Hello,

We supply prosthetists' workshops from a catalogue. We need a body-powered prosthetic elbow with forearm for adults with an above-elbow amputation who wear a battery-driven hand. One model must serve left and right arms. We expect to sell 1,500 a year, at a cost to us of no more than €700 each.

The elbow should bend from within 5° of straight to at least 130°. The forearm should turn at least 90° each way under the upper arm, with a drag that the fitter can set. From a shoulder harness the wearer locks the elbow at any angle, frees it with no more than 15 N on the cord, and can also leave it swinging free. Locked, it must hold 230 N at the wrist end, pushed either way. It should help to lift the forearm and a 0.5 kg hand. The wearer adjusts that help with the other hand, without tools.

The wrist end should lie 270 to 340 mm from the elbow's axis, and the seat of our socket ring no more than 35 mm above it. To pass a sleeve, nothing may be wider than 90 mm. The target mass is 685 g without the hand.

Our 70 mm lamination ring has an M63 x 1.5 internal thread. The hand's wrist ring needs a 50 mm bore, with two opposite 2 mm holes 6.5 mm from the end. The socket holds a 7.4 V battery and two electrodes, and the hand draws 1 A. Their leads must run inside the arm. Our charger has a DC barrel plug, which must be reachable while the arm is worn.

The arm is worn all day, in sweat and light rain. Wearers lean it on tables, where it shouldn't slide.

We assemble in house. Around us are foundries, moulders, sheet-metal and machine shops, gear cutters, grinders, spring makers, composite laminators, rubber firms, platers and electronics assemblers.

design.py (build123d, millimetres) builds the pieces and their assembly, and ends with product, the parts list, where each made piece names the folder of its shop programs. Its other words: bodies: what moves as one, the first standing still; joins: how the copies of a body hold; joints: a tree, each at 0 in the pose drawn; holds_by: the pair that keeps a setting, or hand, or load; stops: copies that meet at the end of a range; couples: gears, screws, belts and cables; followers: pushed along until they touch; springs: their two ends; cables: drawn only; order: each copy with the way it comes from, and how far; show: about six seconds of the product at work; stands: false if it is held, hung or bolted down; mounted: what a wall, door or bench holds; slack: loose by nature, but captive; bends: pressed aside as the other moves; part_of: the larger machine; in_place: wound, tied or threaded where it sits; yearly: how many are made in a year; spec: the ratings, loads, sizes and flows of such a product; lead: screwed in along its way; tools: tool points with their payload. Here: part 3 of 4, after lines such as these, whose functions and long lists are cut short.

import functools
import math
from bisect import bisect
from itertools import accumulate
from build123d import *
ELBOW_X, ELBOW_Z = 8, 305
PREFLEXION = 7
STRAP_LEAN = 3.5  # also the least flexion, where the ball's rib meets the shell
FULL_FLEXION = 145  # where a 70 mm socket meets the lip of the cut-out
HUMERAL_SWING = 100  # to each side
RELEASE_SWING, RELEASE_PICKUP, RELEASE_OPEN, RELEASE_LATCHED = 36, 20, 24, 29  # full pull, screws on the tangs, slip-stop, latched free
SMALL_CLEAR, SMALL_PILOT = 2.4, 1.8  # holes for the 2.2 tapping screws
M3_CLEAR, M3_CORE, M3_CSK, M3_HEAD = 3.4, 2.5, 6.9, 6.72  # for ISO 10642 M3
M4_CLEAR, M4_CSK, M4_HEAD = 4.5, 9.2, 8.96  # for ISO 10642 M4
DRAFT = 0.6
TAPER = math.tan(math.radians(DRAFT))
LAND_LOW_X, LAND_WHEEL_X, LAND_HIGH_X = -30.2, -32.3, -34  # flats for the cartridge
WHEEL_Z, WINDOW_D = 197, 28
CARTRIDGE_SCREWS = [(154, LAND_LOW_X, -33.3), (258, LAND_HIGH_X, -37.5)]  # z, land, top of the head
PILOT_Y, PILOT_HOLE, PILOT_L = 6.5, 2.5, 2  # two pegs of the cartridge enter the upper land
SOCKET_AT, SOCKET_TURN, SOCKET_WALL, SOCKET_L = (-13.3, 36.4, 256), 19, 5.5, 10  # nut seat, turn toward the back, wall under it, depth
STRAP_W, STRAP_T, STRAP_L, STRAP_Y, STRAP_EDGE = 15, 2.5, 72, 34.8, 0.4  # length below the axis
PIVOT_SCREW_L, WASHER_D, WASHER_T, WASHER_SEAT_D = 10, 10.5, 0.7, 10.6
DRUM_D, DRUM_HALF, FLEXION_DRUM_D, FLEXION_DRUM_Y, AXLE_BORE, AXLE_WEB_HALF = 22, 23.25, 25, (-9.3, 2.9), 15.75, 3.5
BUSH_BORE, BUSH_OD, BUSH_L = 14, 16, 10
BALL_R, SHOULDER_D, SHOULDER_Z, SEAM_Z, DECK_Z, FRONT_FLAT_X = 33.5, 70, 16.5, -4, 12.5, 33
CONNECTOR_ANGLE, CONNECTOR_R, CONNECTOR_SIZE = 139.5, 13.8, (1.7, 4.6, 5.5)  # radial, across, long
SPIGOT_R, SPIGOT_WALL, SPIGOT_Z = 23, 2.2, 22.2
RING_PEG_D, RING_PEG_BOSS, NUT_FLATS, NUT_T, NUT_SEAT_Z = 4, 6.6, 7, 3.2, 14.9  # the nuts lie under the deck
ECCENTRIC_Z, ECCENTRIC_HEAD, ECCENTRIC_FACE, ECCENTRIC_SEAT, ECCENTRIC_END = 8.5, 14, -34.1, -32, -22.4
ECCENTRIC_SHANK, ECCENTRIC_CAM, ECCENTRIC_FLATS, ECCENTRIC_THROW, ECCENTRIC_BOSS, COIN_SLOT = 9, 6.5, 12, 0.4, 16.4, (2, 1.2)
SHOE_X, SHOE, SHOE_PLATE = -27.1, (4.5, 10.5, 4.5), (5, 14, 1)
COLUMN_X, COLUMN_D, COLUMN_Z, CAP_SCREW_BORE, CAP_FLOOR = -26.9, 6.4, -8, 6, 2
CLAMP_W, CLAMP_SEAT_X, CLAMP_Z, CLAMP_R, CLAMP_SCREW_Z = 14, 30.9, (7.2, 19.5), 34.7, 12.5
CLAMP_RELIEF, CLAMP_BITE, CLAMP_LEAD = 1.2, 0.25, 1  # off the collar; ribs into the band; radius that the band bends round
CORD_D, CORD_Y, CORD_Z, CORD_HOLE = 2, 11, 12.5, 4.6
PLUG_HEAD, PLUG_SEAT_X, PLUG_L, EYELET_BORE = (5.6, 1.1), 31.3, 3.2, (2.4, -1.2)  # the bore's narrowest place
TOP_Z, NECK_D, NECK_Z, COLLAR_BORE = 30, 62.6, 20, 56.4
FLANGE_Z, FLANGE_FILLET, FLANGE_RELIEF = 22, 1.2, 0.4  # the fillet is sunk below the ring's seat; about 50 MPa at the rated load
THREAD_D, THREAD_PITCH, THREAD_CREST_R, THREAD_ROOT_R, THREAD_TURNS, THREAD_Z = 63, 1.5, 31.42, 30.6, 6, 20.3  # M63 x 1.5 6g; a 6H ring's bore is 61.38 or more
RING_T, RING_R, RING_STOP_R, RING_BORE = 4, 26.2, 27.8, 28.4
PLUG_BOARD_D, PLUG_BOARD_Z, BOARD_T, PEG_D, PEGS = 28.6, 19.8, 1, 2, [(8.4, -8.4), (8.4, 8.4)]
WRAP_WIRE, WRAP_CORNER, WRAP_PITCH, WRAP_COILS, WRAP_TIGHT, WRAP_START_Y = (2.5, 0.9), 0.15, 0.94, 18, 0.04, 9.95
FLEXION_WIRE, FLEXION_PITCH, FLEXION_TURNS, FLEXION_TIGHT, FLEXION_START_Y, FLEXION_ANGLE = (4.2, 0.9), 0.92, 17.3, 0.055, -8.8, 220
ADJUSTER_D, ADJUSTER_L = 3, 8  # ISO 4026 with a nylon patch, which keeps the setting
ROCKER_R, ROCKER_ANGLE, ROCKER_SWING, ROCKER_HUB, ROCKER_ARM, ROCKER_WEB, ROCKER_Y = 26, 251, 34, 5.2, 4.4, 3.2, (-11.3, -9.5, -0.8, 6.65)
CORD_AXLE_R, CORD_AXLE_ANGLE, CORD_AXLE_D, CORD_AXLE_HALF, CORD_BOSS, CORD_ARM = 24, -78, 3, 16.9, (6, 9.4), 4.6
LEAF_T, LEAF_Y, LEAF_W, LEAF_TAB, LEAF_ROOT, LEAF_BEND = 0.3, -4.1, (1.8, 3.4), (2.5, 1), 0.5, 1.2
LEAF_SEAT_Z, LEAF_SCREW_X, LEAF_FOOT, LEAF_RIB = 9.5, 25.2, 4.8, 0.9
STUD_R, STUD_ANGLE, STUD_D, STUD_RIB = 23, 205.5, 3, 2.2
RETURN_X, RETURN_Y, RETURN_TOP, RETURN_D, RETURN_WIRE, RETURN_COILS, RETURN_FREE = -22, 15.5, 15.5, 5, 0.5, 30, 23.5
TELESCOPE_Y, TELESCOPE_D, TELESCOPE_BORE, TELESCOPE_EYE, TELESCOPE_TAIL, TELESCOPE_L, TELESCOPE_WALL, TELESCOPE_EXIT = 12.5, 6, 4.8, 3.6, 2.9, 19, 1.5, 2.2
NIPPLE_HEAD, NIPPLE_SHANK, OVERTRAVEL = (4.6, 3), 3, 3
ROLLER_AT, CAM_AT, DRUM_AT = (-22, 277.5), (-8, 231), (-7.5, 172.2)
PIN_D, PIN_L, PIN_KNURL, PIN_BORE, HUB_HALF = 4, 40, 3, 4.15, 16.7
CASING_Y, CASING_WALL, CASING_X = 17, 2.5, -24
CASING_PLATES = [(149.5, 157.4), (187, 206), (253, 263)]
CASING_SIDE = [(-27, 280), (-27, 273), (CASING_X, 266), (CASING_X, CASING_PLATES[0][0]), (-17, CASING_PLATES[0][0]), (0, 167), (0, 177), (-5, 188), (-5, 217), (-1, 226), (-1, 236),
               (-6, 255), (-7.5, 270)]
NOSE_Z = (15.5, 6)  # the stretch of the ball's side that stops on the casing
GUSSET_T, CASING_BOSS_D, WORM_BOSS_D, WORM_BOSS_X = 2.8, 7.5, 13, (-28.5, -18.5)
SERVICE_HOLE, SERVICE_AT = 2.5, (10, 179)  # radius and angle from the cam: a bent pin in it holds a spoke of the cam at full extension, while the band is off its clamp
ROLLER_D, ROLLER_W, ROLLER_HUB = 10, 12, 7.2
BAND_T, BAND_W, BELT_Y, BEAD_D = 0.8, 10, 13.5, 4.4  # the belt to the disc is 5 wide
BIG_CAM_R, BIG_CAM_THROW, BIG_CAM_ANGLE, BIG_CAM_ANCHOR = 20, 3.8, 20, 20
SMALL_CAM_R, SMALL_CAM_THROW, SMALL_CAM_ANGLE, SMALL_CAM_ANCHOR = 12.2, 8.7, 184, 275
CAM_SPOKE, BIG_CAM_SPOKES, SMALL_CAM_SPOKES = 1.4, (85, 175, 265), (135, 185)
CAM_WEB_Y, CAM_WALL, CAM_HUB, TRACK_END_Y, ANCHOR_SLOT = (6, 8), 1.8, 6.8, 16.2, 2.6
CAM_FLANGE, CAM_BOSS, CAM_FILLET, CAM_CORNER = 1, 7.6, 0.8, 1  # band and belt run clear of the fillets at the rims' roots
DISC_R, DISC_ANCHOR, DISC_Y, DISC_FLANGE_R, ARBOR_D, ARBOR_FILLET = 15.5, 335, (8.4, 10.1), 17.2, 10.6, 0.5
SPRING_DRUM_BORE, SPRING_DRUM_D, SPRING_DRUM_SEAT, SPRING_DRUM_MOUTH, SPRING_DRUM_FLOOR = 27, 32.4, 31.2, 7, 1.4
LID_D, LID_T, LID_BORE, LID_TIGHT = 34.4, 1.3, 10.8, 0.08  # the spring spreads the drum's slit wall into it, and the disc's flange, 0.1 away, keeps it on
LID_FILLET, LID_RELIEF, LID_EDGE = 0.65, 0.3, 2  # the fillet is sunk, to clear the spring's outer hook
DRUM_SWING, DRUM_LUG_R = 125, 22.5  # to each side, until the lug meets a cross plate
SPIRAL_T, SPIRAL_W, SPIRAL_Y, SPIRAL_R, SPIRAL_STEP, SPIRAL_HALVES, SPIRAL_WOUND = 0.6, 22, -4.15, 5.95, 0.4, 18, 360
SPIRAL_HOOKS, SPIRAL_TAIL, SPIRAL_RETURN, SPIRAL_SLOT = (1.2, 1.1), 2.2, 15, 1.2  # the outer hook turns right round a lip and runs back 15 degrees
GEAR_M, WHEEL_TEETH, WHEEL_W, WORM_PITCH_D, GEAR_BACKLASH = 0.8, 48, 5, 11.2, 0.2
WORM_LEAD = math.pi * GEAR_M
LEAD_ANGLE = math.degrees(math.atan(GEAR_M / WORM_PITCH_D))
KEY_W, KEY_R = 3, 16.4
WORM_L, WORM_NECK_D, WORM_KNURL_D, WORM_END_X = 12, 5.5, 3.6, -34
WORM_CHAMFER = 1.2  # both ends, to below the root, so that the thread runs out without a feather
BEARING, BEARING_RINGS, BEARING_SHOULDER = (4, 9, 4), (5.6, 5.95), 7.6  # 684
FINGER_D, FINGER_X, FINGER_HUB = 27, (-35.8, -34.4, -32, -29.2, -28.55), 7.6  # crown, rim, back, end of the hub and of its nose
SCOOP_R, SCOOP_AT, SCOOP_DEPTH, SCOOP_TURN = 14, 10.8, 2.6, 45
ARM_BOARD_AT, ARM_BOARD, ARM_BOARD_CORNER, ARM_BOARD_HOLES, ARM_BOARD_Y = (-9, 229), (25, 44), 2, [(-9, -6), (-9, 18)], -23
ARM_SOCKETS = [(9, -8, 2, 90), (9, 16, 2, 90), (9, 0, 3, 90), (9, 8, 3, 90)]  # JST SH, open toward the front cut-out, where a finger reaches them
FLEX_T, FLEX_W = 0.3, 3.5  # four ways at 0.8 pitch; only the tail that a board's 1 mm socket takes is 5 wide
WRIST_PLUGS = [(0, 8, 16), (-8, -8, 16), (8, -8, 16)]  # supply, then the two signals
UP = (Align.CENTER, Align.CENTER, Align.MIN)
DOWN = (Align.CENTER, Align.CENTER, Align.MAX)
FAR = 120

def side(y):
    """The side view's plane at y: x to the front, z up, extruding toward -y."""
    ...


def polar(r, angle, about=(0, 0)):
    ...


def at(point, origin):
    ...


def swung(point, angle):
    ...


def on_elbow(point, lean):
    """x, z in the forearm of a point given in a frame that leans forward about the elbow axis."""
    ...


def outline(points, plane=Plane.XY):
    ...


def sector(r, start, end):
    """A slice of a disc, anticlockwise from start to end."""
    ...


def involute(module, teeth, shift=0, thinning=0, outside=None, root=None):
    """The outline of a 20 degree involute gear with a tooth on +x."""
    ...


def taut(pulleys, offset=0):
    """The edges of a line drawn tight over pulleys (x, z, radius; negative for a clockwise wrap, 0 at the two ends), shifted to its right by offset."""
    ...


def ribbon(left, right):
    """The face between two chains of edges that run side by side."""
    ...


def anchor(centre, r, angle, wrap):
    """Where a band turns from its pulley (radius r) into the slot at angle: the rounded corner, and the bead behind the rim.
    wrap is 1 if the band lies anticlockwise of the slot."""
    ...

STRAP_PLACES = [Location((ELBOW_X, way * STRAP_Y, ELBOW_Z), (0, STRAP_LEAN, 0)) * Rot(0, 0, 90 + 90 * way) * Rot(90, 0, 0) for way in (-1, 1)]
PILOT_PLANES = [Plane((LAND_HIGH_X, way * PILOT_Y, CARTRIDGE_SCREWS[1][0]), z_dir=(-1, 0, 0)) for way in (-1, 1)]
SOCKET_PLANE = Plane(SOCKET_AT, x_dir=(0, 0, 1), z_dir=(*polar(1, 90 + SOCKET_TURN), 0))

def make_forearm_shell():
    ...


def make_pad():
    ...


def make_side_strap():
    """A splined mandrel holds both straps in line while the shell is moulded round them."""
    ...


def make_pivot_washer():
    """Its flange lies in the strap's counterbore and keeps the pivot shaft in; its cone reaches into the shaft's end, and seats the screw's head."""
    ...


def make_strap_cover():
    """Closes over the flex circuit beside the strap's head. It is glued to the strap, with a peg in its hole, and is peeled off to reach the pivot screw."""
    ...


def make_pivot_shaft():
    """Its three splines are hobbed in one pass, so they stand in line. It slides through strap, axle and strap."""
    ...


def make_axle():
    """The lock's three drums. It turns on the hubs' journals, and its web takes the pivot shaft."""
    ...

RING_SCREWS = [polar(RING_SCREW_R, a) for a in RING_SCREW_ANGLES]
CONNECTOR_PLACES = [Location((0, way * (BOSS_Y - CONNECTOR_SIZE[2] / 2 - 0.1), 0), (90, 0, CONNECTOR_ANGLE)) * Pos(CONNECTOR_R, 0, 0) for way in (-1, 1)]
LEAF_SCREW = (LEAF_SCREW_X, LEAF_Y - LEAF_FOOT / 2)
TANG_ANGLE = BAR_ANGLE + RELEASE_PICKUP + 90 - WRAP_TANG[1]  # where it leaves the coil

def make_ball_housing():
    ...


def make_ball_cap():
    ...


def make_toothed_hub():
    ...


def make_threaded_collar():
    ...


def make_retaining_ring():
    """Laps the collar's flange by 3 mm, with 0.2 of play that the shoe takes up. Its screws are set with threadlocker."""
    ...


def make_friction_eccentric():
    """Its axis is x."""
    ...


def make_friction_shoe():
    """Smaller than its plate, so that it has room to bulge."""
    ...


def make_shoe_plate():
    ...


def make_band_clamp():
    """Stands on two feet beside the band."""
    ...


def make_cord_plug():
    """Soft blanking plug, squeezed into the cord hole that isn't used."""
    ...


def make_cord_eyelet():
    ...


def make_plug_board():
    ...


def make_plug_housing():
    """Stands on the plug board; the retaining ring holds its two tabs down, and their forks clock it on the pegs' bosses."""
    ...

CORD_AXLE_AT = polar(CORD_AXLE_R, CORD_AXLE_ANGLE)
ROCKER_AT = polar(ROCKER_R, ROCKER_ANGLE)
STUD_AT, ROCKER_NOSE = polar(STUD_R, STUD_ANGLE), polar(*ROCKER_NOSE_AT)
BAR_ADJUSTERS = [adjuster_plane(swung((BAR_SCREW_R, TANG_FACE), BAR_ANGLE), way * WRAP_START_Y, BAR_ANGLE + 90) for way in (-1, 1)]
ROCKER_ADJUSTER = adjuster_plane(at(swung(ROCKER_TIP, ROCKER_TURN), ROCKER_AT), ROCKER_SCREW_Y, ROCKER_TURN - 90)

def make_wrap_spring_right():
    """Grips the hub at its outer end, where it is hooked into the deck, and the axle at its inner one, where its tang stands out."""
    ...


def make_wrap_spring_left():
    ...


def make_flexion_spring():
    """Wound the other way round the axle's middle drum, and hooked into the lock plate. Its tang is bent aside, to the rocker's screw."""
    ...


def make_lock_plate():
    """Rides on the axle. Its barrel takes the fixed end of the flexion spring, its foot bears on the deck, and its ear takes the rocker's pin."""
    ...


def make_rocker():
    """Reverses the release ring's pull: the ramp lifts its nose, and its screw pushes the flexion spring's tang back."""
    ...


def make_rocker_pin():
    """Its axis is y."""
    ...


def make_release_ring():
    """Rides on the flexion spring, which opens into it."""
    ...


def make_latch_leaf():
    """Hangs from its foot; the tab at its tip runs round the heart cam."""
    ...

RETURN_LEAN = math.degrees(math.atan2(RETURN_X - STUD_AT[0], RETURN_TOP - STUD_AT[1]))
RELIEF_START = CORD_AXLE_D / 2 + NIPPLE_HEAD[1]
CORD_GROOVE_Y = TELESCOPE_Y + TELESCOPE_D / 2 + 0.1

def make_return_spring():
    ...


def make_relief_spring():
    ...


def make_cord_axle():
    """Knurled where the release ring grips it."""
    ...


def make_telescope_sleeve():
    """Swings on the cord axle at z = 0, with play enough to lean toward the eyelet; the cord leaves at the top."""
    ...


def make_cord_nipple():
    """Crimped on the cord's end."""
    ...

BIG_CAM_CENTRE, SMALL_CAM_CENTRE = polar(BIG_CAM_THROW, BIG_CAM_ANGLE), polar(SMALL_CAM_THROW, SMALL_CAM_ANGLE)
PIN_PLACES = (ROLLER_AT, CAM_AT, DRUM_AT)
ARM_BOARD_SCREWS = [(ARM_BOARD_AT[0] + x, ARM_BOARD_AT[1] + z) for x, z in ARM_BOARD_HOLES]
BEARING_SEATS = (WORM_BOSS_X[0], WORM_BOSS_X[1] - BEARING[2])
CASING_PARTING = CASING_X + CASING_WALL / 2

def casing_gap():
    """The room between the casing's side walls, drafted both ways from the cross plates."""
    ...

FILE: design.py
def make_cartridge_casing():
    """Its nose ends the flexion of the bare elbow; once that is fitted, the socket meets the shell's lip at the same angle and takes the wearer's force."""
    nose_x = lambda z: math.sqrt((BALL_R + (SHOULDER_D / 2 - BALL_R) * z / SHOULDER_Z) ** 2 - (CASING_Y + 14 * TAPER) ** 2)
    with BuildPart() as casing:
        with BuildSketch(side(0)):
            Polygon(*CASING_SIDE, *[on_elbow((nose_x(z), z), FULL_FLEXION) for z in NOSE_Z], (ROLLER_AT[0] - 1, ROLLER_AT[1] + 6), align=None)
        extrude(amount=CASING_Y + CASING_WALL, both=True)
        add(casing_gap(), mode=Mode.SUBTRACT)
        with BuildSketch(Plane.YZ.offset(CASING_X)):
            for low, high in CASING_PLATES:
                with Locations((0, (low + high) / 2)):
                    Rectangle(2 * CASING_Y + 1, high - low)
        extrude(amount=CASING_WALL)
        with BuildSketch(Plane.YZ.offset(CASING_X)), Locations((0, CARTRIDGE_SCREWS[1][0])):  # a gusset leads the nose's push to the upper boss
            Rectangle(2 * CASING_Y, GUSSET_T)
        with BuildSketch(Plane.YZ.offset(LAND_HIGH_X + 0.1)), Locations((0, CARTRIDGE_SCREWS[1][0])):
            Rectangle(2 * PILOT_Y + PILOT_HOLE, PILOT_HOLE)
        loft()
        with Locations(*PILOT_PLANES), Locations((0, 0, -0.1)):
            Cone(PILOT_HOLE / 2 - 0.05, PILOT_HOLE / 2 - 0.2, PILOT_L + 0.1, align=UP)
        for z, land, _ in CARTRIDGE_SCREWS:
            with Locations(Plane((land, 0, z), z_dir=(1, 0, 0))):
                Cone(CASING_BOSS_D / 2, CASING_BOSS_D / 2 + 0.15, CASING_X - land, align=UP)
                Cone(4 / 2, 4 / 2 - (depth := CASING_X + CASING_WALL - land) * TAPER, depth, align=UP, mode=Mode.SUBTRACT)
        with BuildSketch(Plane.XY.offset(WHEEL_Z)):
            Polygon((WORM_BOSS_X[0], 0), (WORM_BOSS_X[0], WORM_BOSS_D / 2), (CASING_PARTING, WORM_BOSS_D / 2 + 0.1), (WORM_BOSS_X[1], WORM_BOSS_D / 2), (WORM_BOSS_X[1], 0), align=None)
        revolve(axis=Axis((0, 0, WHEEL_Z), (1, 0, 0)))
        for x in BEARING_SEATS:
            with Locations(Plane((x, 0, WHEEL_Z), z_dir=(1, 0, 0))):
                Cylinder(BEARING[1] / 2 - 0.02, BEARING[2], align=UP, mode=Mode.SUBTRACT)
                Cylinder(BEARING_SHOULDER / 2, 2 * BEARING[2], mode=Mode.SUBTRACT)
        with Locations(side(CASING_Y + CASING_WALL)), Locations(polar(*SERVICE_AT, CAM_AT)):
            Cylinder(SERVICE_HOLE / 2, CASING_WALL, align=UP, mode=Mode.SUBTRACT)
        with Locations(side(ARM_BOARD_Y)), Locations(*ARM_BOARD_SCREWS):
            Cone(2.6, 2.5, -ARM_BOARD_Y - CASING_Y - CASING_WALL, align=DOWN)
            Cylinder(SMALL_PILOT / 2, 7, align=DOWN, mode=Mode.SUBTRACT)
        with Locations(side(0)), Locations(*PIN_PLACES):
            Cylinder(PIN_D / 2 - 0.04, FAR, mode=Mode.SUBTRACT)
    return casing.part


def make_cartridge_pin():
    """Knurled at its upper end, which goes in last."""
    with BuildPart() as pin:
        Cylinder(PIN_D / 2, PIN_L, align=UP)
        chamfer(pin.edges().filter_by(GeomType.CIRCLE), 0.4)
    return pin.part


def pin_bore(waist):
    """A hub's bore along y, drafted both ways from its waist."""
    with BuildPart() as bore:
        with BuildSketch():
            Polygon((0, -HUB_HALF), *[(PIN_BORE / 2 + abs(y - waist) * TAPER, y) for y in (-HUB_HALF, waist, HUB_HALF)], (0, HUB_HALF), align=None)
        revolve(axis=Axis.Y)
    return bore.part


def make_roller():
    half = [(ROLLER_D / 2 - 0.1, ROLLER_W / 2), (ROLLER_HUB / 2, ROLLER_W / 2), (ROLLER_HUB / 2 - 0.15, HUB_HALF), (0, HUB_HALF)]
    with BuildPart() as roller:
        with BuildSketch():
            Polygon((ROLLER_D / 2, 0), *half, *[(r, -y) for r, y in half[::-1]], align=None)  # crowned, to centre the band
        revolve(axis=Axis.Y)
        add(pin_bore(0), mode=Mode.SUBTRACT)
    return roller.part


def track(centre, r, anchor_angle, web_y, end_y, spokes=()):
    """A band's drafted rim that stands on a web, with the slot for the band's end. Rounded pockets leave the hub and its spokes."""
    high, (x, z) = end_y - web_y, centre
    sunk, foot = web_y - math.copysign(0.2, high), r + CAM_FILLET + 0.1
    with BuildPart() as rim:
        with BuildSketch(Plane((x, 0, z))) as profile:
            Polygon((0, sunk), (foot, sunk), (foot, web_y), (r, web_y), (r - abs(high) * math.tan(math.radians(1)), end_y), (0, end_y), align=None)
            fillet(profile.vertices().sort_by_distance((r, web_y, 0))[0], CAM_FILLET)
        revolve(axis=Axis((x, 0, z), (0, 1, 0)))
        with BuildSketch(side(web_y)) as pockets:
            with Locations(centre):
                Circle(r - CAM_WALL)
            Circle(CAM_BOSS / 2, mode=Mode.SUBTRACT)
            for angle in spokes:
                Rectangle(2 * r, CAM_SPOKE, rotation=angle, align=(Align.MIN, Align.CENTER), mode=Mode.SUBTRACT)
            if spokes:
                fillet(pockets.vertices(), CAM_CORNER)
        extrude(amount=-high, taper=-DRAFT, mode=Mode.SUBTRACT)
        fillet([edge for edge in rim.edges(Select.LAST) if abs((edge @ 0.5).Y - web_y) < 0.01], CAM_FILLET)
        with BuildSketch(side(web_y)), Locations(polar(r - CAM_WALL / 2, anchor_angle, centre)):
            Rectangle(CAM_WALL + 3 * CAM_FILLET, ANCHOR_SLOT, rotation=anchor_angle)
        extrude(amount=-high, taper=-1, mode=Mode.SUBTRACT)
    return rim.part


def make_twin_cam():
    with BuildPart() as cam:
        with BuildSketch(side(CAM_WEB_Y[1])):
            for centre, r in ((BIG_CAM_CENTRE, BIG_CAM_R), (SMALL_CAM_CENTRE, SMALL_CAM_R)):
                with Locations(centre):
                    Circle(r + CAM_FLANGE)
        extrude(amount=CAM_WEB_Y[1] - CAM_WEB_Y[0])
        add(track(BIG_CAM_CENTRE, BIG_CAM_R, BIG_CAM_ANCHOR, CAM_WEB_Y[0], -CAM_WEB_Y[0], BIG_CAM_SPOKES))
        add(track(SMALL_CAM_CENTRE, SMALL_CAM_R, SMALL_CAM_ANCHOR, CAM_WEB_Y[1], TRACK_END_Y, SMALL_CAM_SPOKES))
        with BuildSketch():
            Polygon((0, -HUB_HALF), (CAM_HUB / 2 - 0.15, -HUB_HALF), (CAM_HUB / 2 + 0.15, sum(CAM_WEB_Y) / 2), (CAM_HUB / 2, HUB_HALF), (0, HUB_HALF), align=None)
        revolve(axis=Axis.Y)
        add(pin_bore(sum(CAM_WEB_Y) / 2), mode=Mode.SUBTRACT)
    return cam.part


SPIRAL_OUTER_R = SPIRAL_R + (SPIRAL_HALVES - 1) * SPIRAL_STEP
SPIRAL_START = (SPIRAL_R - SPIRAL_STEP / 2, 0)
SPIRAL_END = (SPIRAL_OUTER_R + SPIRAL_STEP / 2, 0)
SPIRAL_LIP_R = SPIRAL_END[0] + SPIRAL_HOOKS[1]
LID_SEAT_R = SPRING_DRUM_SEAT / 2 - 0.11


def make_driven_disc():
    """Belt pulley and the spiral spring's arbor in one; beyond the spring's edge the arbor is the journal of the drum's lid."""
    end = -HUB_HALF + SPRING_DRUM_FLOOR + 0.1
    with BuildPart() as disc:
        with BuildSketch() as profile:
            Polygon((0, end), (ARBOR_D / 2 - 0.22, end), (ARBOR_D / 2, DISC_Y[0]), (DISC_FLANGE_R, DISC_Y[0]), (DISC_FLANGE_R, DISC_Y[1]), (CAM_HUB / 2 + 0.15, DISC_Y[1]),
                    (CAM_HUB / 2, HUB_HALF), (0, HUB_HALF), align=None)
            fillet(profile.vertices().sort_by_distance((ARBOR_D / 2, DISC_Y[0], 0))[0], ARBOR_FILLET)
        revolve(axis=Axis.Y)
        add(track((0, 0), DISC_R, DISC_ANCHOR, DISC_Y[1], TRACK_END_Y))
        with BuildSketch(side(SPRING_DRUM_MOUTH)), Locations((0, SPIRAL_HOOKS[0])):  # the spring's inner hook
            Rectangle(ARBOR_D, SPIRAL_SLOT, align=(Align.MIN, Align.CENTER))
        extrude(amount=SPRING_DRUM_MOUTH - end, taper=-DRAFT, mode=Mode.SUBTRACT)
        add(pin_bore(sum(DISC_Y) / 2), mode=Mode.SUBTRACT)
    return disc.part


def make_spring_drum():
    """The worm wheel slips over its key, and lies between its shoulder and the lid."""
    floor, shoulder = -HUB_HALF + SPRING_DRUM_FLOOR, -WHEEL_W / 2
    with BuildPart() as drum:
        with BuildSketch():
            Polygon((PIN_BORE / 2, -HUB_HALF), (SPRING_DRUM_D / 2 + 0.15, -HUB_HALF), (SPRING_DRUM_D / 2 + 0.15, floor), (SPRING_DRUM_D / 2, shoulder), (SPRING_DRUM_SEAT / 2 - 0.04, shoulder),
                    (LID_SEAT_R, -shoulder), (LID_SEAT_R, SPRING_DRUM_MOUTH - 0.3), (LID_SEAT_R - 0.3, SPRING_DRUM_MOUTH), (SPRING_DRUM_BORE / 2, SPRING_DRUM_MOUTH),
                    (SPRING_DRUM_BORE / 2 - 0.22, floor), (PIN_BORE / 2, floor), align=None)
        revolve(axis=Axis.Y)
        with BuildSketch(side(shoulder)), Locations((-KEY_R + 0.1, 0)):
            Rectangle(1.5, KEY_W - 0.06, align=(Align.MIN, Align.CENTER))
        extrude(amount=-WHEEL_W)
        with BuildSketch(side(floor)):  # the lug: each flank comes to lie flat on a cross plate
            reach = CASING_X + CASING_WALL - DRUM_AT[0]
            flank = [swung((reach, math.sqrt(r ** 2 - reach ** 2)), -DRUM_SWING) for r in (SPRING_DRUM_D / 2 - 1, DRUM_LUG_R)]
            Polygon(*flank, *[(x, -z) for x, z in flank[::-1]], align=None)
        extrude(amount=SPRING_DRUM_FLOOR)
        lip = SPIRAL_HOOKS[1] - SPIRAL_T / 2 - 0.05
        with BuildSketch(side(floor)):  # the spring's outer hook passes this slot, and lies in the recess behind the lip
            add(sector(SPRING_DRUM_D, 0, SPIRAL_RETURN + 3))
            Circle(SPIRAL_LIP_R + lip + 0.03, mode=Mode.SUBTRACT)
            Rectangle(SPRING_DRUM_D, 2, align=(Align.MIN, Align.MAX))
        extrude(amount=floor - SPRING_DRUM_MOUTH, taper=-DRAFT, mode=Mode.SUBTRACT)
        with Locations(side(floor)), Locations((SPIRAL_LIP_R, 0)):
            Cone(lip - 0.23, lip, SPRING_DRUM_MOUTH - floor, align=DOWN)
    return drum.part


def make_drum_lid():
    """Pressed over the drum's mouth: it keeps the worm wheel on, and is the drum's second bearing."""
    rim, top, bore = WHEEL_W / 2 + 0.1, SPRING_DRUM_MOUTH + LID_T, LID_SEAT_R - LID_TIGHT / 2
    with BuildPart() as lid:
        with BuildSketch() as profile:
            relief = (bore - LID_FILLET, SPRING_DRUM_MOUTH + LID_RELIEF - LID_FILLET)
            Polygon((LID_BORE / 2, SPRING_DRUM_MOUTH), (relief[0], SPRING_DRUM_MOUTH), (bore, relief[1]), (bore, rim + 0.4), (bore + 0.3, rim), (LID_D / 2, rim), (LID_D / 2 - 0.06, top),
                    (LID_BORE / 2 + 0.3, top), (LID_BORE / 2, top - 0.3), align=None)
            with Locations(relief):
                Circle(LID_FILLET, mode=Mode.SUBTRACT)
            fillet(profile.vertices().sort_by_distance((LID_D / 2, top, 0))[0], LID_EDGE)
        revolve(axis=Axis.Y)
    return lid.part


def spiral_edges(offset):
    """Half turns that grow outward clockwise, with a hook at each end."""
    (first, last), inner = SPIRAL_HOOKS, SPIRAL_START[0] - SPIRAL_HOOKS[0]
    arc = lambda centre, r, a, b: Edge.make_three_point_arc(*(polar(r, t, (centre, 0)) for t in (a, (a + b) / 2, b)))
    return [Edge.make_line((inner - SPIRAL_TAIL, first + offset), (inner, first + offset)), arc(inner, first + offset, 90, 0),
            *(arc(SPIRAL_STEP / 2 * (1 if k % 2 else -1), SPIRAL_R + k * SPIRAL_STEP + offset, -180 * k, -180 * k - 180) for k in range(SPIRAL_HALVES)),
            arc(SPIRAL_LIP_R, last - offset, 180, 360), arc(0, SPIRAL_LIP_R + last - offset, 0, SPIRAL_RETURN)]


def make_spiral_spring():
    """Drawn as it sits at the middle setting, SPIRAL_WOUND degrees tighter than it is made."""
    with BuildPart() as spring:
        with BuildSketch(side(SPIRAL_W / 2)):
            add(ribbon(spiral_edges(-SPIRAL_T / 2), spiral_edges(SPIRAL_T / 2)))
        extrude(amount=SPIRAL_W)
    return spring.part

def make_worm_wheel():
    """Its axis is z; the teeth follow the worm's lead."""
    twist = math.degrees(WHEEL_W * math.tan(math.radians(LEAD_ANGLE)) / (GEAR_M * WHEEL_TEETH / 2))
    with BuildPart() as wheel:
        teeth = Pos(0, 0, -WHEEL_W / 2) * Rot(0, 0, -twist / 2) * involute(GEAR_M, WHEEL_TEETH, thinning=GEAR_BACKLASH)
        add(Solid.extrude_linear_with_rotation(teeth, (0, 0, -WHEEL_W / 2), (0, 0, WHEEL_W), twist))
        Cylinder(SPRING_DRUM_SEAT / 2, FAR, mode=Mode.SUBTRACT)
        with Locations((0, 0, WHEEL_W / 2)):
            Cone(SPRING_DRUM_SEAT / 2 - 0.3, SPRING_DRUM_SEAT / 2 + 0.3, 0.6, align=DOWN, mode=Mode.SUBTRACT)
        Box(KEY_R, KEY_W, FAR, align=(Align.MIN, Align.CENTER, Align.CENTER), mode=Mode.SUBTRACT)
    return wheel.part


WORM_TIP_R, WORM_ROOT_R = WORM_PITCH_D / 2 + GEAR_M, WORM_PITCH_D / 2 - 1.25 * GEAR_M
WORM_END_R = WORM_ROOT_R - 0.2
WORM_GAP = WORM_LEAD / 2 - 2.5 * GEAR_M * math.tan(math.radians(20))  # width at the root


def make_worm():
    """Its axis is z, from the middle of the thread; the finger wheel's end points to -z. The spring presses its shoulder on the inner bearing."""
    end, step, shoulder = (x - DRUM_AT[0] for x in (WORM_END_X, FINGER_X[4], WORM_BOSS_X[1]))
    half, knurl, shaft, neck = WORM_L / 2, WORM_KNURL_D / 2, BEARING[0] / 2, WORM_NECK_D / 2
    with BuildPart() as worm:
        with BuildSketch(Plane.XZ):
            Polygon((0, end), (knurl - 0.3, end), (knurl, end + 0.3), (knurl, step), (shaft, step), (shaft, shoulder), (neck, shoulder), (neck, -half),
                    (WORM_END_R, -half), (WORM_TIP_R, WORM_CHAMFER - half), (WORM_TIP_R, half - WORM_CHAMFER), (WORM_END_R, half), (0, half), align=None)
        revolve(axis=Axis.Z)
        flare = (WORM_TIP_R + 0.2 - WORM_ROOT_R) * math.tan(math.radians(20))
        gap = outline([(WORM_ROOT_R, -WORM_GAP / 2), (WORM_TIP_R + 0.2, -WORM_GAP / 2 - flare), (WORM_TIP_R + 0.2, WORM_GAP / 2 + flare), (WORM_ROOT_R, WORM_GAP / 2)], Plane.XZ)
        turn = Solid.sweep(gap, Edge.make_helix(WORM_LEAD, WORM_LEAD, WORM_ROOT_R), is_frenet=True)
        for k in range(-3, 3):
            add(Pos(0, 0, k * WORM_LEAD) * turn, mode=Mode.SUBTRACT)
    return worm.part


def make_finger_wheel():
    """Its axis is z, with the back of the disc at z = 0."""
    crown, rim, _, hub, nose = (FINGER_X[2] - x for x in FINGER_X)
    with BuildPart() as wheel:
        with BuildSketch(Plane.XZ):
            with BuildLine():
                Polyline((0, crown), (0, nose), (WORM_NECK_D / 2, nose), (WORM_NECK_D / 2, hub), (FINGER_HUB / 2, hub), (FINGER_HUB / 2 + 0.1, 0), (FINGER_D / 2, 0), (FINGER_D / 2 - 0.1, rim))
                TangentArc((0, crown), (FINGER_D / 2 - 0.1, rim), tangent=(1, 0))
            make_face()
        revolve(axis=Axis.Z)
        with Locations((0, 0, crown - SCOOP_DEPTH + SCOOP_R)), PolarLocations(SCOOP_AT, 4, SCOOP_TURN):  # four finger scoops leave a star
            Sphere(SCOOP_R, rotation=(0, 90, 0), mode=Mode.SUBTRACT)
        with Locations((0, 0, nose)):
            Cylinder(WORM_KNURL_D / 2 - 0.04, FINGER_X[4] - WORM_END_X, align=UP, mode=Mode.SUBTRACT)
    return wheel.part


def make_forearm_board():
    with BuildPart() as board:
        with BuildSketch():
            RectangleRounded(*ARM_BOARD, ARM_BOARD_CORNER)
            with Locations(*ARM_BOARD_HOLES):
                Circle(SMALL_CLEAR / 2, mode=Mode.SUBTRACT)
        extrude(amount=BOARD_T)
    return board.part


def band_pulleys():
    lie = BAND_T / 2
    on_ball = lambda x, z, r=0: (*on_elbow((x, z), PREFLEXION), r)
    cam = at(BIG_CAM_CENTRE, CAM_AT)
    (x, z, corner), bead = anchor(cam, BIG_CAM_R, BIG_CAM_ANCHOR, 1)
    return [on_ball(CLAMP_SEAT_X + lie, SHOULDER_Z), on_ball(CLAMP_SEAT_X + BAND_T + CLAMP_LEAD, CLAMP_Z[0] + CLAMP_LEAD, CLAMP_LEAD + lie), on_ball(BALL_R + lie - 6, -3.5, -5.9),
            on_ball(0, 0, -BALL_R - lie), (*ROLLER_AT, ROLLER_D / 2 + lie), (*cam, -BIG_CAM_R - lie), (x, z, -corner), (*bead, 0)]


def belt_pulleys():
    lie, cam = BAND_T / 2, at(SMALL_CAM_CENTRE, CAM_AT)
    (x0, z0, corner), first = anchor(cam, SMALL_CAM_R, SMALL_CAM_ANCHOR, -1)
    (x1, z1, _), last = anchor(DRUM_AT, DISC_R, DISC_ANCHOR, 1)
    return [(*first, 0), (x0, z0, -corner), (*cam, -SMALL_CAM_R - lie), (*DRUM_AT, -DISC_R - lie), (x1, z1, -corner), (*last, 0)]


def make_ball_band():
    """The stretch of the band that lies on the ball, from its clamp on; the rest, which winds onto the cam, is among the cables."""
    stretch = band_pulleys()[:5]
    with BuildPart() as band:
        with BuildSketch(side(0)):
            add(ribbon(*[taut(stretch, way * BAND_T / 2)[:-1] for way in (-1, 1)]))
        extrude(amount=BAND_W / 2, both=True)
        with Locations(BALL * Location((CLAMP_SEAT_X, 0, CLAMP_SCREW_Z), (0, 90, 0))):
            Cylinder(3.2 / 2, 4, mode=Mode.SUBTRACT)
    return band.part


# ---------------------------------------------------------------- bought parts
def countersunk_screw(d, length, key):
    head = 0.62 * d
    with BuildPart() as screw:
        with BuildSketch(Plane.XZ):
            Polygon((0, 0), (1.12 * d, 0), (d / 2, -head), (d / 2, -length + d / 10), (0.4 * d, -length), (0, -length), align=None)
        revolve(axis=Axis.Z)
        with BuildSketch():
            RegularPolygon(key / 2, 6, major_radius=False)
        extrude(amount=-0.44 * d, mode=Mode.SUBTRACT)
    return screw.part


def set_screw(d, length, key):
    with BuildPart() as screw:
        Cylinder(d / 2, length, align=DOWN)
        chamfer(screw.edges().sort_by(Axis.Z)[0], 0.12 * d)
        with BuildSketch():
            RegularPolygon(key / 2, 6, major_radius=False)
        extrude(amount=-d, mode=Mode.SUBTRACT)
    return screw.part


def tapping_screw(d, length):
    with BuildPart() as screw:
        with BuildSketch(Plane.XZ):
            Polygon((0, 0.83 * d), (0.62 * d, 0.83 * d), (0.95 * d, 0.48 * d), (0.95 * d, 0), (d / 2, 0), (d / 2, 0.8 * d - length), (d / 10, -length), (0, -length), align=None)
        revolve(axis=Axis.Z)
        with BuildSketch(Plane.XY.offset(0.83 * d)):
            for turn in (0, 90):
                Rectangle(d, d / 5, rotation=turn)
        extrude(amount=-0.45 * d, mode=Mode.SUBTRACT)
    return screw.part


def insert(d, length):
    with BuildPart() as bush:
        Cylinder((d + 1) / 2, length, align=DOWN)
        Cylinder(d / 2, length, align=DOWN, mode=Mode.SUBTRACT)
    return bush.part


def e_clip(groove, outside, thickness):
    with BuildPart() as clip:
        with BuildSketch():
            Circle(outside / 2)
            Circle(groove / 2, mode=Mode.SUBTRACT)
            Rectangle(outside, 0.84 * groove, align=(Align.MIN, Align.CENTER), mode=Mode.SUBTRACT)
        extrude(amount=thickness)
    return clip.part


def make_axle_bush():
    with BuildPart() as bush:
        Cylinder(BUSH_OD / 2, BUSH_L, align=UP)
        chamfer(bush.edges().filter_by(GeomType.CIRCLE), 0.3)
        Cylinder(BUSH_BORE / 2, BUSH_L, align=UP, mode=Mode.SUBTRACT)
    return bush.part


def bearing_ring(bore, outside, chamfered):
    with BuildPart() as ring:
        Cylinder(outside / 2, BEARING[2], align=UP)
        if chamfered:
            chamfer(ring.edges().filter_by(GeomType.CIRCLE), 0.3)
        Cylinder(bore / 2, BEARING[2], align=UP, mode=Mode.SUBTRACT)
    return ring.part


def make_ring_nut():
    with BuildPart() as nut:
        with BuildSketch(Plane.XZ):
            Polygon((2, 0), (NUT_FLATS / 2, 0), (NUT_FLATS / 2 + 0.55, 0.43), (NUT_FLATS / 2 + 0.55, NUT_T - 0.43), (NUT_FLATS / 2, NUT_T), (2, NUT_T), align=None)
        revolve(axis=Axis.Z)
        with BuildSketch():
            RegularPolygon(NUT_FLATS / 2, 6, major_radius=False)
        extrude(amount=NUT_T, mode=Mode.INTERSECT)
    return nut.part


def make_charging_socket():
    """Goes in from inside the shell; the nut's seat is at z = 0."""
    with BuildPart() as socket:
        with BuildSketch(Plane.XZ):
            Polygon((2.9, 1.6), (2.2, 1.6), (2.2, 2.6), (3.7, 2.6), (4, 2.3), (4, -SOCKET_WALL), (5, -SOCKET_WALL), (5, -SOCKET_WALL - 1.5), (4.2, -SOCKET_WALL - 1.5), (4.2, -SOCKET_L), (2.9, -SOCKET_L), align=None)
        revolve(axis=Axis.Z)
    return socket.part


def make_socket_core():
    with BuildPart() as core:
        with BuildSketch(Plane.XZ):
            Polygon((0, 1), (0.5, 1), (0.65, 0.6), (0.65, -7), (2, -7), (2, 1.6), (2.9, 1.6), (2.9, -SOCKET_L), (0, -SOCKET_L), align=None)
        revolve(axis=Axis.Z)
        with Locations((0, 0, -SOCKET_L)), GridLocations(3.6, 0, 2, 1):
            Box(0.4, 1.6, 3, align=DOWN)
    return core.part


def make_socket_nut():
    with BuildPart() as nut:
        with BuildSketch(Plane.XZ):
            Polygon((4, 0), (5.8, 0), (5.8, 1.5), (4.9, 2), (4, 2), align=None)
        revolve(axis=Axis.Z)
        with BuildSketch():
            RegularPolygon(5, 6, major_radius=False)
        extrude(amount=2, mode=Mode.INTERSECT)
    return nut.part


def make_joint_connector():
    with BuildPart() as connector:
        Box(*CONNECTOR_SIZE)
        with Locations((0, 0, CONNECTOR_SIZE[2] / 2), (0, 0, -CONNECTOR_SIZE[2] / 2)):
            Box(0.6, FLEX_W + 0.1, 2, mode=Mode.SUBTRACT)
    return connector.part


def wrist_plug(ways):
    with BuildPart() as plug:
        Box(1.8 * ways + 1.4, 3, 6, align=DOWN)
        with Locations((0, 1.5, -3)):  # the key
            Box(1, 1.2, 6)
        with Locations((0, 0, -6)), GridLocations(1.8, 0, ways, 1):
            Cylinder(0.4, 4, align=UP, mode=Mode.SUBTRACT)
    return plug.part


# ---------------------------------------------------------------- places
BALL = Location((ELBOW_X, 0, ELBOW_Z), (0, PREFLEXION, 0))
ACROSS, FORWARD, BACKWARD = Rot(90, 0, 0), Rot(0, 90, 0), Rot(0, -90, 0)  # turn a piece's z to -y, +x and -x


def telescope_lean(release=0):
    """The telescope points at the cord's eyelet."""
    x, z = swung(CORD_AXLE_AT, release)
    return math.degrees(math.atan2(PLUG_SEAT_X - PLUG_L - x, CORD_Z - z))


TELESCOPE_LEAN = telescope_lean()
TELESCOPE = BALL * Location((CORD_AXLE_AT[0], -TELESCOPE_Y, CORD_AXLE_AT[1]), (0, TELESCOPE_LEAN, 0))
SHOE_PLACE = BALL * Pos(SHOE_X, 0, ECCENTRIC_Z + ECCENTRIC_CAM / 2)
FLEXION_PLACE = BALL * Location((0, FLEXION_START_Y, 0), (-90, 0, -FLEXION_ANGLE))
RETURN_PLACE = BALL * Location((STUD_AT[0], RETURN_Y, STUD_AT[1]), (0, RETURN_LEAN, 0)) * Pos(0, 0, -STUD_D / 2)
ARM_BOARD_PLACE = Pos(ARM_BOARD_AT[0], ARM_BOARD_Y, ARM_BOARD_AT[1]) * ACROSS


def on_pin(point, y=0):
    return Pos(point[0], y, point[1])


if __name__ == "__main__":
    strap, hub, axle_bush, pin, connector = make_side_strap(), make_toothed_hub(), make_axle_bush(), make_cartridge_pin(), make_joint_connector()
    pivot_screw, screw_m3, ring_screw, small_screw = countersunk_screw(3, PIVOT_SCREW_L, 2), countersunk_screw(3, 8, 2), countersunk_screw(4, 16, 2.5), tapping_screw(2.2, 6.5)
    insert_m3, ring_nut, washer, signal_plug, strap_cover = insert(3, 4), make_ring_nut(), make_pivot_washer(), wrist_plug(3), make_strap_cover()
    inner_ring, outer_ring = bearing_ring(BEARING[0], BEARING_RINGS[0], False), bearing_ring(BEARING_RINGS[1], BEARING[1], True)
    adjuster, both_sides = set_screw(ADJUSTER_D, ADJUSTER_L, 1.5), [BALL * Rot(0, 0, 180), BALL]
    assembly = Compound(children=[
        BALL * make_threaded_collar(),  # Threaded collar-1
        BALL * make_ball_housing(),  # Ball housing-1
        BALL * make_ball_cap(),  # Ball cap-1
        BALL * Location((COLUMN_X, 0, COLUMN_Z - CAP_FLOOR), (180, 0, 0)) * tapping_screw(2.9, 9.5),  # Cap screw-1
        BALL * Pos(0, 0, SPIGOT_Z) * make_retaining_ring(),  # Retaining ring-1
        *[BALL * Location((x, y, NUT_SEAT_Z - NUT_T), (0, 0, 30)) * ring_nut for x, y in RING_SCREWS],  # Ring nut
        *[BALL * Pos(x, y, SPIGOT_Z + RING_T - (M4_CSK - M4_HEAD) / 2) * ring_screw for x, y in RING_SCREWS],  # Ring screw
        BALL * Pos(0, 0, ECCENTRIC_Z) * make_friction_eccentric(),  # Friction eccentric-1
        SHOE_PLACE * make_shoe_plate(),  # Shoe plate-1
        SHOE_PLACE * Pos(0, 0, SHOE_PLATE[2]) * make_friction_shoe(),  # Friction shoe-1
        BALL * Pos(0, 0, PLUG_BOARD_Z) * make_plug_board(),  # Plug board-1
        BALL * Pos(0, 0, PLUG_BOARD_Z + BOARD_T) * make_plug_housing(),  # Plug housing-1
        *[BALL * place * connector for place in CONNECTOR_PLACES],  # Joint connector
        *[place * hub for place in both_sides],  # Toothed hub
        *[place * Pos(0, DRUM_HALF, 0) * ACROSS * axle_bush for place in both_sides],  # Axle bush
        Location((ELBOW_X, 0, ELBOW_Z), (0, STRAP_LEAN, 0)) * make_axle(),  # Axle-1
        Location((ELBOW_X, 0, ELBOW_Z), (0, STRAP_LEAN, 0)) * make_pivot_shaft(),  # Pivot shaft-1
        BALL * Location((0, -WRAP_START_Y, 0), (90, 0, TANG_ANGLE)) * make_wrap_spring_right(),  # Wrap spring right-1
        BALL * Location((0, WRAP_START_Y, 0), (90, 0, TANG_ANGLE)) * make_wrap_spring_left(),  # Wrap spring left-1
        FLEXION_PLACE * make_flexion_spring(),  # Flexion spring-1
        BALL * make_lock_plate(),  # Lock plate-1
        BALL * make_rocker(),  # Rocker-1
        BALL * on_pin(ROCKER_AT) * make_rocker_pin(),  # Rocker pin-1
        BALL * make_release_ring(),  # Release ring-1
        *[BALL * head.location * adjuster for head in (*BAR_ADJUSTERS, ROCKER_ADJUSTER)],  # Adjuster screw
        BALL * make_latch_leaf(),  # Latch leaf-1
        BALL * Location((*LEAF_SCREW, LEAF_SEAT_Z - LEAF_T), (180, 0, 0)) * small_screw,  # Small screw-1
        RETURN_PLACE * make_return_spring(),  # Return spring-1
        BALL * on_pin(CORD_AXLE_AT) * make_cord_axle(),  # Cord axle-1
        BALL * on_pin(CORD_AXLE_AT, -CORD_GROOVE_Y - 0.05) * ACROSS * e_clip(1.9, 4.5, 0.5),  # Cord clip-1
        TELESCOPE * make_telescope_sleeve(),  # Telescope sleeve-1
        TELESCOPE * Pos(0, 0, CORD_AXLE_D / 2) * make_cord_nipple(),  # Cord nipple-1
        TELESCOPE * Pos(0, 0, RELIEF_START) * make_relief_spring(),  # Relief spring-1
        BALL * Pos(PLUG_SEAT_X, CORD_Y, CORD_Z) * FORWARD * make_cord_plug(),  # Cord plug-1
        BALL * Pos(PLUG_SEAT_X, -CORD_Y, CORD_Z) * FORWARD * Rot(0, 0, 90) * make_cord_eyelet(),  # Cord eyelet-1
        BALL * make_band_clamp(),  # Band clamp-1
        BALL * Pos(CLAMP_R - 0.15, 0, CLAMP_SCREW_Z) * FORWARD * screw_m3,  # Screw M3-1
        Pos(0, 0, 0) * make_forearm_shell(),  # Forearm shell-1
        *[place * strap for place in STRAP_PLACES],  # Side strap
        *[place * Pos(0, 0, STRAP_T - WASHER_T) * washer for place in STRAP_PLACES],  # Pivot washer
        *[place * Pos(0, 0, STRAP_T - (M3_CSK - M3_HEAD) / 2) * pivot_screw for place in STRAP_PLACES],  # Pivot screw
        *[place * strap_cover for place in STRAP_PLACES],  # Strap cover
        Pos(0, 0, 0) * make_pad(),  # Pad-1
        SOCKET_PLANE.location * make_charging_socket(),  # Charging socket-1
        SOCKET_PLANE.location * make_socket_core(),  # Socket core-1
        SOCKET_PLANE.location * make_socket_nut(),  # Socket nut-1
        Pos(0, 0, 0) * make_cartridge_casing(),  # Cartridge casing-1
        *[Pos(land, 0, z) * BACKWARD * insert_m3 for z, land, _ in CARTRIDGE_SCREWS],  # Insert M3
        *[Pos(head, 0, z) * BACKWARD * screw_m3 for z, _, head in CARTRIDGE_SCREWS],  # Screw M3
        *[on_pin(point, -PIN_L / 2) * Rot(-90, 0, 0) * pin for point in PIN_PLACES],  # Cartridge pin
        on_pin(ROLLER_AT) * make_roller(),  # Roller-1
        on_pin(CAM_AT) * make_twin_cam(),  # Twin cam-1
        on_pin(DRUM_AT) * make_driven_disc(),  # Driven disc-1
        on_pin(DRUM_AT) * make_spring_drum(),  # Spring drum-1
        on_pin(DRUM_AT) * make_drum_lid(),  # Drum lid-1
        on_pin(DRUM_AT, SPIRAL_Y) * make_spiral_spring(),  # Spiral spring-1
        on_pin(DRUM_AT) * Rot(90, 0, 180) * make_worm_wheel(),  # Worm wheel-1
        Pos(DRUM_AT[0], 0, WHEEL_Z) * FORWARD * make_worm(),  # Worm-1
        *[Pos(x, 0, WHEEL_Z) * FORWARD * inner_ring for x in BEARING_SEATS],  # Bearing inner ring
        *[Pos(x, 0, WHEEL_Z) * FORWARD * outer_ring for x in BEARING_SEATS],  # Bearing outer ring
        Pos(FINGER_X[2], 0, WHEEL_Z) * BACKWARD * make_finger_wheel(),  # Finger wheel-1
        Pos(0, 0, 0) * make_ball_band(),  # Ball band-1
        ARM_BOARD_PLACE * make_forearm_board(),  # Forearm board-1
        *[on_pin(point, ARM_BOARD_Y - BOARD_T) * ACROSS * small_screw for point in ARM_BOARD_SCREWS],  # Small screw
        *[Pos(*point) * signal_plug for point in WRIST_PLUGS[1:]],  # Signal plug
        Pos(*WRIST_PLUGS[0]) * wrist_plug(2),  # Supply plug-1
    ])


def ball_point(x, y, z):
    return [round(v, 2) for v in (BALL * Pos(x, y, z)).position]


def ball_way(x, y, z):
    u, w = swung((x, z), -PREFLEXION)
    return [round(u, 4), y, round(w, 4)]


def pin_point(point, y=0):
    return [point[0], y, point[1]]


def made(name, material, finish, **more):
    return {name: {"folder": name.lower().replace(" ", "_"), "material": material, "finish": finish, **more}}


def copies(name, count, first=1):
    return [f"{name}-{k}" for k in range(first, first + count)]


def put(what, way, travel):
    return {"put": what, "from": way, "travel": travel}


def pulled(angle):
    """The release ring at this angle, with the telescope kept pointing at the cord's hole."""
    return {"release": angle, "telescope": round(telescope_lean(angle) - TELESCOPE_LEAN + angle)}


def in_ball(*points):
    return [("ball", ball_point(*p)) for p in points]


def in_forearm(*points):
    return [("forearm", list(p)) for p in points]


def to_socket(socket):
    """The last two points of a lead that ends in a socket of the forearm board."""
    middle, mouth = at(socket[:2], ARM_BOARD_AT), socket[3] - 90
    return [(x, ARM_BOARD_Y - BOARD_T - (1.5 if socket in ARM_SOCKETS else 0.8), z) for x, z in (polar(7, mouth, middle), middle)]


def along(pulleys, y, bodies, step=6):
    """Points on a band, with the body that each of its runs and arcs lies on."""
    return [(body, [(p := edge @ ((k + 0.5) / n)).X, y, p.Y]) for edge, body in zip(taut(pulleys), bodies) if body
            for n in [math.ceil(edge.length / step) if edge.geom_type == GeomType.CIRCLE else 1] for k in range(n)]


def lead(d, finish, stations):
    points = [Vector(*p) for _, p in stations]
    runs = [(b - a).normalized() for a, b in zip(points, points[1:])]
    ways = [(a + b).normalized() for a, b in zip([runs[0], *runs], [*runs, runs[-1]])]
    return {"d": d, "finish": finish, "through": [[body, [round(v, 2) for v in p], [round(v, 3) for v in way]] for (body, p), way in zip(stations, ways)]}


LEFT, RIGHT = [0, -1, 0], [0, 1, 0]
UP_ARM, DOWN_ARM, FRONT, BACK = ball_way(0, 0, 1), ball_way(0, 0, -1), ball_way(1, 0, 0), ball_way(-1, 0, 0)
SKIN, WEBBING, ELBOW = "#dba27a plastic", "#c9c0a4 fabric", [ELBOW_X, 0, ELBOW_Z]
TRAVEL = FULL_FLEXION - PREFLEXION
CAM_RATIO, DISC_RATIO = 1.76, 1.61  # mean turns for one of the elbow; the true ones run from 1.3 to 2 and from 0.35 to 2.7
TELESCOPE_WAY = ball_way(math.sin(math.radians(TELESCOPE_LEAN)), 0, math.cos(math.radians(TELESCOPE_LEAN)))
on_telescope = lambda z: [round(v, 2) for v in (TELESCOPE * Pos(0, 0, z)).position]
on_return = lambda z: [round(v, 2) for v in (RETURN_PLACE * Pos(0, 0, z)).position]
screwed = lambda name, head: put([name], ball_way(*head.z_dir), 10)

product = {
    "name": "Prosthetic elbow with forearm",
    "yearly": 1500,
    "pieces": {
        **made("Forearm shell", "PA6-GF30", SKIN),
        **made("Side strap", "stainless steel 420", "stainless steel"),
        **made("Pivot shaft", "stainless steel 420", "stainless steel"),
        **made("Pivot washer", "stainless steel 303", "stainless steel"),
        **made("Strap cover", "TPU", SKIN),
        **made("Pad", "rubber EPDM", "black rubber"),
        **made("Ball housing", "aluminium A356-T6", "black anodised aluminium"),  # cast
        **made("Ball cap", "PA6-GF30", SKIN),
        **made("Threaded collar", "PA6-GF30", SKIN, threads=[{"male": True, "d": THREAD_D, "pitch": THREAD_PITCH, "from": [0, 0, NECK_Z], "to": [0, 0, TOP_Z]}]),
        **made("Retaining ring", "aluminium 6061-T6", "black anodised aluminium"),
        **made("Friction eccentric", "PA6-GF30", SKIN),
        **made("Friction shoe", "TPU", "black rubber"),  # 85 Shore A
        **made("Shoe plate", "stainless spring steel 301", "stainless steel"),
        **made("Band clamp", "PA6-GF30", SKIN),
        **made("Cord plug", "TPE", SKIN),
        **made("Cord eyelet", "acetal (POM)", SKIN),
        **made("Plug board", "FR4", "green"),
        **made("Plug housing", "ABS", SKIN),
        **made("Toothed hub", "stainless steel 420", "blackened steel"),
        **made("Axle", "stainless steel 420", "stainless steel"),
        **made("Wrap spring right", "spring steel", "blackened steel", flexible=True),
        **made("Wrap spring left", "spring steel", "blackened steel", flexible=True),
        **made("Flexion spring", "spring steel", "blackened steel", flexible=True),
        **made("Lock plate", "stainless steel 420", "stainless steel"),
        **made("Rocker", "PA6-GF30", "black plastic"),
        **made("Rocker pin", "stainless steel 303", "stainless steel"),
        **made("Release ring", "acetal (POM)", "white plastic"),
        **made("Latch leaf", "stainless spring steel 301", "stainless steel", flexible=True),
        **made("Return spring", "stainless steel 304", "stainless steel"),
        **made("Relief spring", "stainless steel 304", "stainless steel"),
        **made("Cord axle", "stainless steel 420", "stainless steel"),
        **made("Telescope sleeve", "stainless steel 303", "stainless steel"),
        **made("Cord nipple", "brass C260", "brass"),
        **made("Cartridge casing", "PA6-GF30", "black plastic"),
        **made("Cartridge pin", "stainless steel 420", "stainless steel"),
        **made("Roller", "acetal (POM)", "white plastic"),
        **made("Twin cam", "acetal (POM)", "white plastic"),
        **made("Driven disc", "PA6-GF30", "dark grey plastic"),
        **made("Spring drum", "PA6-GF30", "white plastic"),
        **made("Drum lid", "acetal (POM)", "white plastic"),
        **made("Spiral spring", "spring steel", "zinc steel", flexible=True),
        **made("Worm wheel", "brass C360", "brass"),
        **made("Worm", "stainless steel 303", "stainless steel"),
        **made("Finger wheel", "acetal (POM)", "#d8d8cf plastic"),
        **made("Forearm board", "FR4", "green"),
        "Pivot screw": {"bought": "ISO10642 M3x10", "finish": "stainless steel"},
        "Adjuster screw": {"bought": "ISO4026 M3x8", "finish": "stainless steel"},
        "Screw M3": {"bought": "ISO10642 M3x8", "finish": "stainless steel"},
        "Ring screw": {"bought": "ISO10642 M4x16", "finish": "stainless steel"},
        "Ring nut": {"bought": "ISO4032 M4", "finish": "stainless steel"},
        "Cap screw": {"bought": "TAPPING 2.9x9.5", "finish": "stainless steel"},
        "Small screw": {"bought": "TAPPING 2.2x6.5", "finish": "stainless steel"},
        "Insert M3": {"bought": "INSERT M3x4"},
        "Cord clip": {"bought": "DIN6799 1.9"},
        "Bearing inner ring": {"bought": "BEARING 684"},
        "Bearing outer ring": {"bought": "BEARING 684"},
        "Axle bush": {"bought": "wrapped composite bush 14 x 16 x 10", "material": "mild steel strip with sintered bronze and PTFE lining", "finish": "tin-plated steel", "grams": 3.5},
        "Charging socket": {"bought": "DC barrel socket, rear panel mount, M8, 12 V 2 A", "material": "brass", "finish": "nickel", "grams": 2.9,
                            "threads": [{"male": True, "d": 8, "pitch": 0.75, "from": [0, 0, -SOCKET_WALL], "to": [0, 0, 2.6]}]},
        "Socket core": {"bought": "DC barrel socket, rear panel mount, M8, 12 V 2 A", "material": "PA6", "finish": "black plastic", "grams": 0.4},
        "Socket nut": {"bought": "thin panel nut M8x0.75, hexagon 10, 2 thick, brass", "material": "brass", "finish": "nickel", "grams": 0.7,
                       "threads": [{"male": False, "d": 8, "pitch": 0.75, "from": [0, 0, 0], "to": [0, 0, 2]}]},
        "Joint connector": {"bought": "flex connector with a barbed press-in body, 4 ways, 30 V 1 A", "material": "PA6", "finish": "black plastic", "grams": 0.1},
        "Signal plug": {"bought": "keyed cable plug, 3 ways, 30 V 1 A", "material": "PA6", "finish": "beige plastic", "grams": 0.2},
        "Supply plug": {"bought": "keyed cable plug, 2 ways, 30 V 2 A", "material": "PA6", "finish": "beige plastic", "grams": 0.2},
        "Ball band": {"bought": "low-stretch polyester webbing 10 x 0.8 with a sewn bead", "material": "polyester fabric", "finish": WEBBING, "grams": 1.5},
    },

    "bodies": {
        "upper arm": ["Threaded collar-1"],
        "ball": ["Ball housing-1", "Ball cap-1", "Cap screw-1", "Retaining ring-1", *copies("Ring nut", len(RING_SCREWS)), *copies("Ring screw", len(RING_SCREWS)), "Plug board-1",
                 "Plug housing-1", *copies("Joint connector", 2), *copies("Toothed hub", 2), "Wrap spring right-1", "Wrap spring left-1", "Flexion spring-1", "Lock plate-1", "Rocker pin-1",
                 "Latch leaf-1", "Small screw-1", "Return spring-1", "Cord plug-1", "Cord eyelet-1", "Band clamp-1", "Screw M3-1", "Ball band-1"],
        "eccentric": ["Friction eccentric-1"],
        "shoe": ["Shoe plate-1", "Friction shoe-1"],
        "release ring": ["Release ring-1", "Cord axle-1", "Cord clip-1", *copies("Adjuster screw", 2)],
        "rocker": ["Rocker-1", "Adjuster screw-3"],
        "telescope": ["Telescope sleeve-1", "Relief spring-1"],
        "nipple": ["Cord nipple-1"],
        "forearm": ["Forearm shell-1", *copies("Side strap", 2), *copies("Pivot screw", 2), *copies("Pivot washer", 2), "Pivot shaft-1", "Axle-1", *copies("Axle bush", 2), "Pad-1",
                    "Charging socket-1", "Socket core-1", "Socket nut-1", "Cartridge casing-1", *copies("Strap cover", 2), *copies("Insert M3", 2), *copies("Screw M3", 2, 2), *copies("Cartridge pin", 3),
                    *copies("Bearing outer ring", 2), "Forearm board-1", *copies("Small screw", 2, 2), *copies("Signal plug", 2), "Supply plug-1"],
        "roller": ["Roller-1"],
        "cam": ["Twin cam-1"],
        "disc": ["Driven disc-1"],
        "drum": ["Spring drum-1", "Drum lid-1", "Worm wheel-1", "Spiral spring-1"],
        "worm": ["Worm-1", *copies("Bearing inner ring", 2), "Finger wheel-1"],
    },
    "joins": [
        *[[strap, "Forearm shell-1", "overmould"] for strap in copies("Side strap", 2)],
        *[["Pivot shaft-1", part, "glue"] for part in ("Axle-1", *copies("Side strap", 2))],  # retaining compound; the splines carry the torque
        ["Pad-1", "Forearm shell-1", "glue"],  # contact adhesive: it is peeled back to reach the upper cartridge screw
        ["Friction shoe-1", "Shoe plate-1", "glue"],
        *[[f"Strap cover-{k}", f"Side strap-{k}", "glue"] for k in (1, 2)],  # contact adhesive, as on the pad
        *[[hub, "Ball housing-1", "glue"] for hub in copies("Toothed hub", 2)],  # retaining compound; the splines carry the torque
        *[[nut, "Ball housing-1", "glue"] for nut in copies("Ring nut", len(RING_SCREWS))],  # a drop of it keeps them in until their screws are set
        *[[bush, "Axle-1", "press"] for bush in copies("Axle bush", 2)],
        # by their own tension, which the load winds tighter
        ["Wrap spring right-1", "Toothed hub-1", "clamp"], ["Wrap spring left-1", "Toothed hub-2", "clamp"], ["Flexion spring-1", "Lock plate-1", "clamp"],
        # The inserts are knurled and melted in; the plug is soft, the connectors are barbed, and the cartridge pins, cord axle and worm are knurled
        *[[part, "Ball housing-1", "press"] for part in ("Cord plug-1", "Cord eyelet-1", *copies("Joint connector", 2))],
        *[[part, "Cartridge casing-1", "press"] for part in (*copies("Insert M3", 2), *copies("Cartridge pin", 3), *copies("Bearing outer ring", 2))],
        ["Rocker pin-1", "Lock plate-1", "press"],
        ["Cord axle-1", "Release ring-1", "press"],
        ["Drum lid-1", "Spring drum-1", "press"],
        ["Socket core-1", "Charging socket-1", "press"],
        *[[part, "Worm-1", "press"] for part in ("Finger wheel-1", *copies("Bearing inner ring", 2))],
    ],
    "joints": [
        {"name": "humeral rotation", "type": "hinge", "on": "upper arm", "moves": "ball", "at": ball_point(0, 0, FLANGE_Z - 1.5), "axis": ball_way(0, 0, 1),
         "range": [-HUMERAL_SWING, HUMERAL_SWING], "holds_by": ["Friction shoe-1", "Threaded collar-1"]},
        {"name": "elbow", "type": "hinge", "on": "ball", "moves": "forearm", "at": ELBOW, "axis": [0, -1, 0], "range": [STRAP_LEAN - PREFLEXION, TRAVEL],
         "holds_by": ["Wrap spring right-1", "Axle-1"]},  # both wrap springs block extension, and the flexion spring blocks flexion
        {"name": "friction setting", "type": "hinge", "on": "ball", "moves": "eccentric", "at": ball_point(SHOE_X, 0, ECCENTRIC_Z), "axis": ball_way(1, 0, 0),
         "holds_by": ["Shoe plate-1", "Friction eccentric-1"]},
        {"name": "shoe", "type": "slide", "on": "ball", "moves": "shoe", "at": ball_point(SHOE_X, 0, DECK_Z), "axis": UP_ARM, "range": [-ECCENTRIC_THROW, ECCENTRIC_THROW + 0.12]},
        {"name": "release", "type": "hinge", "on": "ball", "moves": "release ring", "at": ELBOW, "axis": [0, -1, 0], "range": [0, RELEASE_SWING]},
        {"name": "rocker", "type": "hinge", "on": "ball", "moves": "rocker", "at": ball_point(ROCKER_AT[0], 0, ROCKER_AT[1]), "axis": [0, -1, 0], "range": [0, ROCKER_SWING]},
        {"name": "telescope", "type": "hinge", "on": "release ring", "moves": "telescope", "at": on_telescope(0), "axis": [0, 1, 0], "slack": True},
        {"name": "overtravel", "type": "slide", "on": "telescope", "moves": "nipple", "at": on_telescope(RELIEF_START), "axis": TELESCOPE_WAY, "range": [0, OVERTRAVEL]},
        {"name": "roller", "type": "hinge", "on": "forearm", "moves": "roller", "at": pin_point(ROLLER_AT), "axis": [0, -1, 0]},
        {"name": "cam", "type": "hinge", "on": "forearm", "moves": "cam", "at": pin_point(CAM_AT), "axis": [0, 1, 0]},
        {"name": "disc", "type": "hinge", "on": "forearm", "moves": "disc", "at": pin_point(DRUM_AT), "axis": [0, 1, 0]},
        {"name": "drum", "type": "hinge", "on": "forearm", "moves": "drum", "at": pin_point(DRUM_AT), "axis": [0, -1, 0], "range": [-DRUM_SWING, DRUM_SWING]},
        {"name": "finger wheel", "type": "hinge", "on": "forearm", "moves": "worm", "at": [WORM_BOSS_X[0], 0, WHEEL_Z], "axis": [1, 0, 0],
         "range": [-DRUM_SWING * WHEEL_TEETH, DRUM_SWING * WHEEL_TEETH]},
    ],
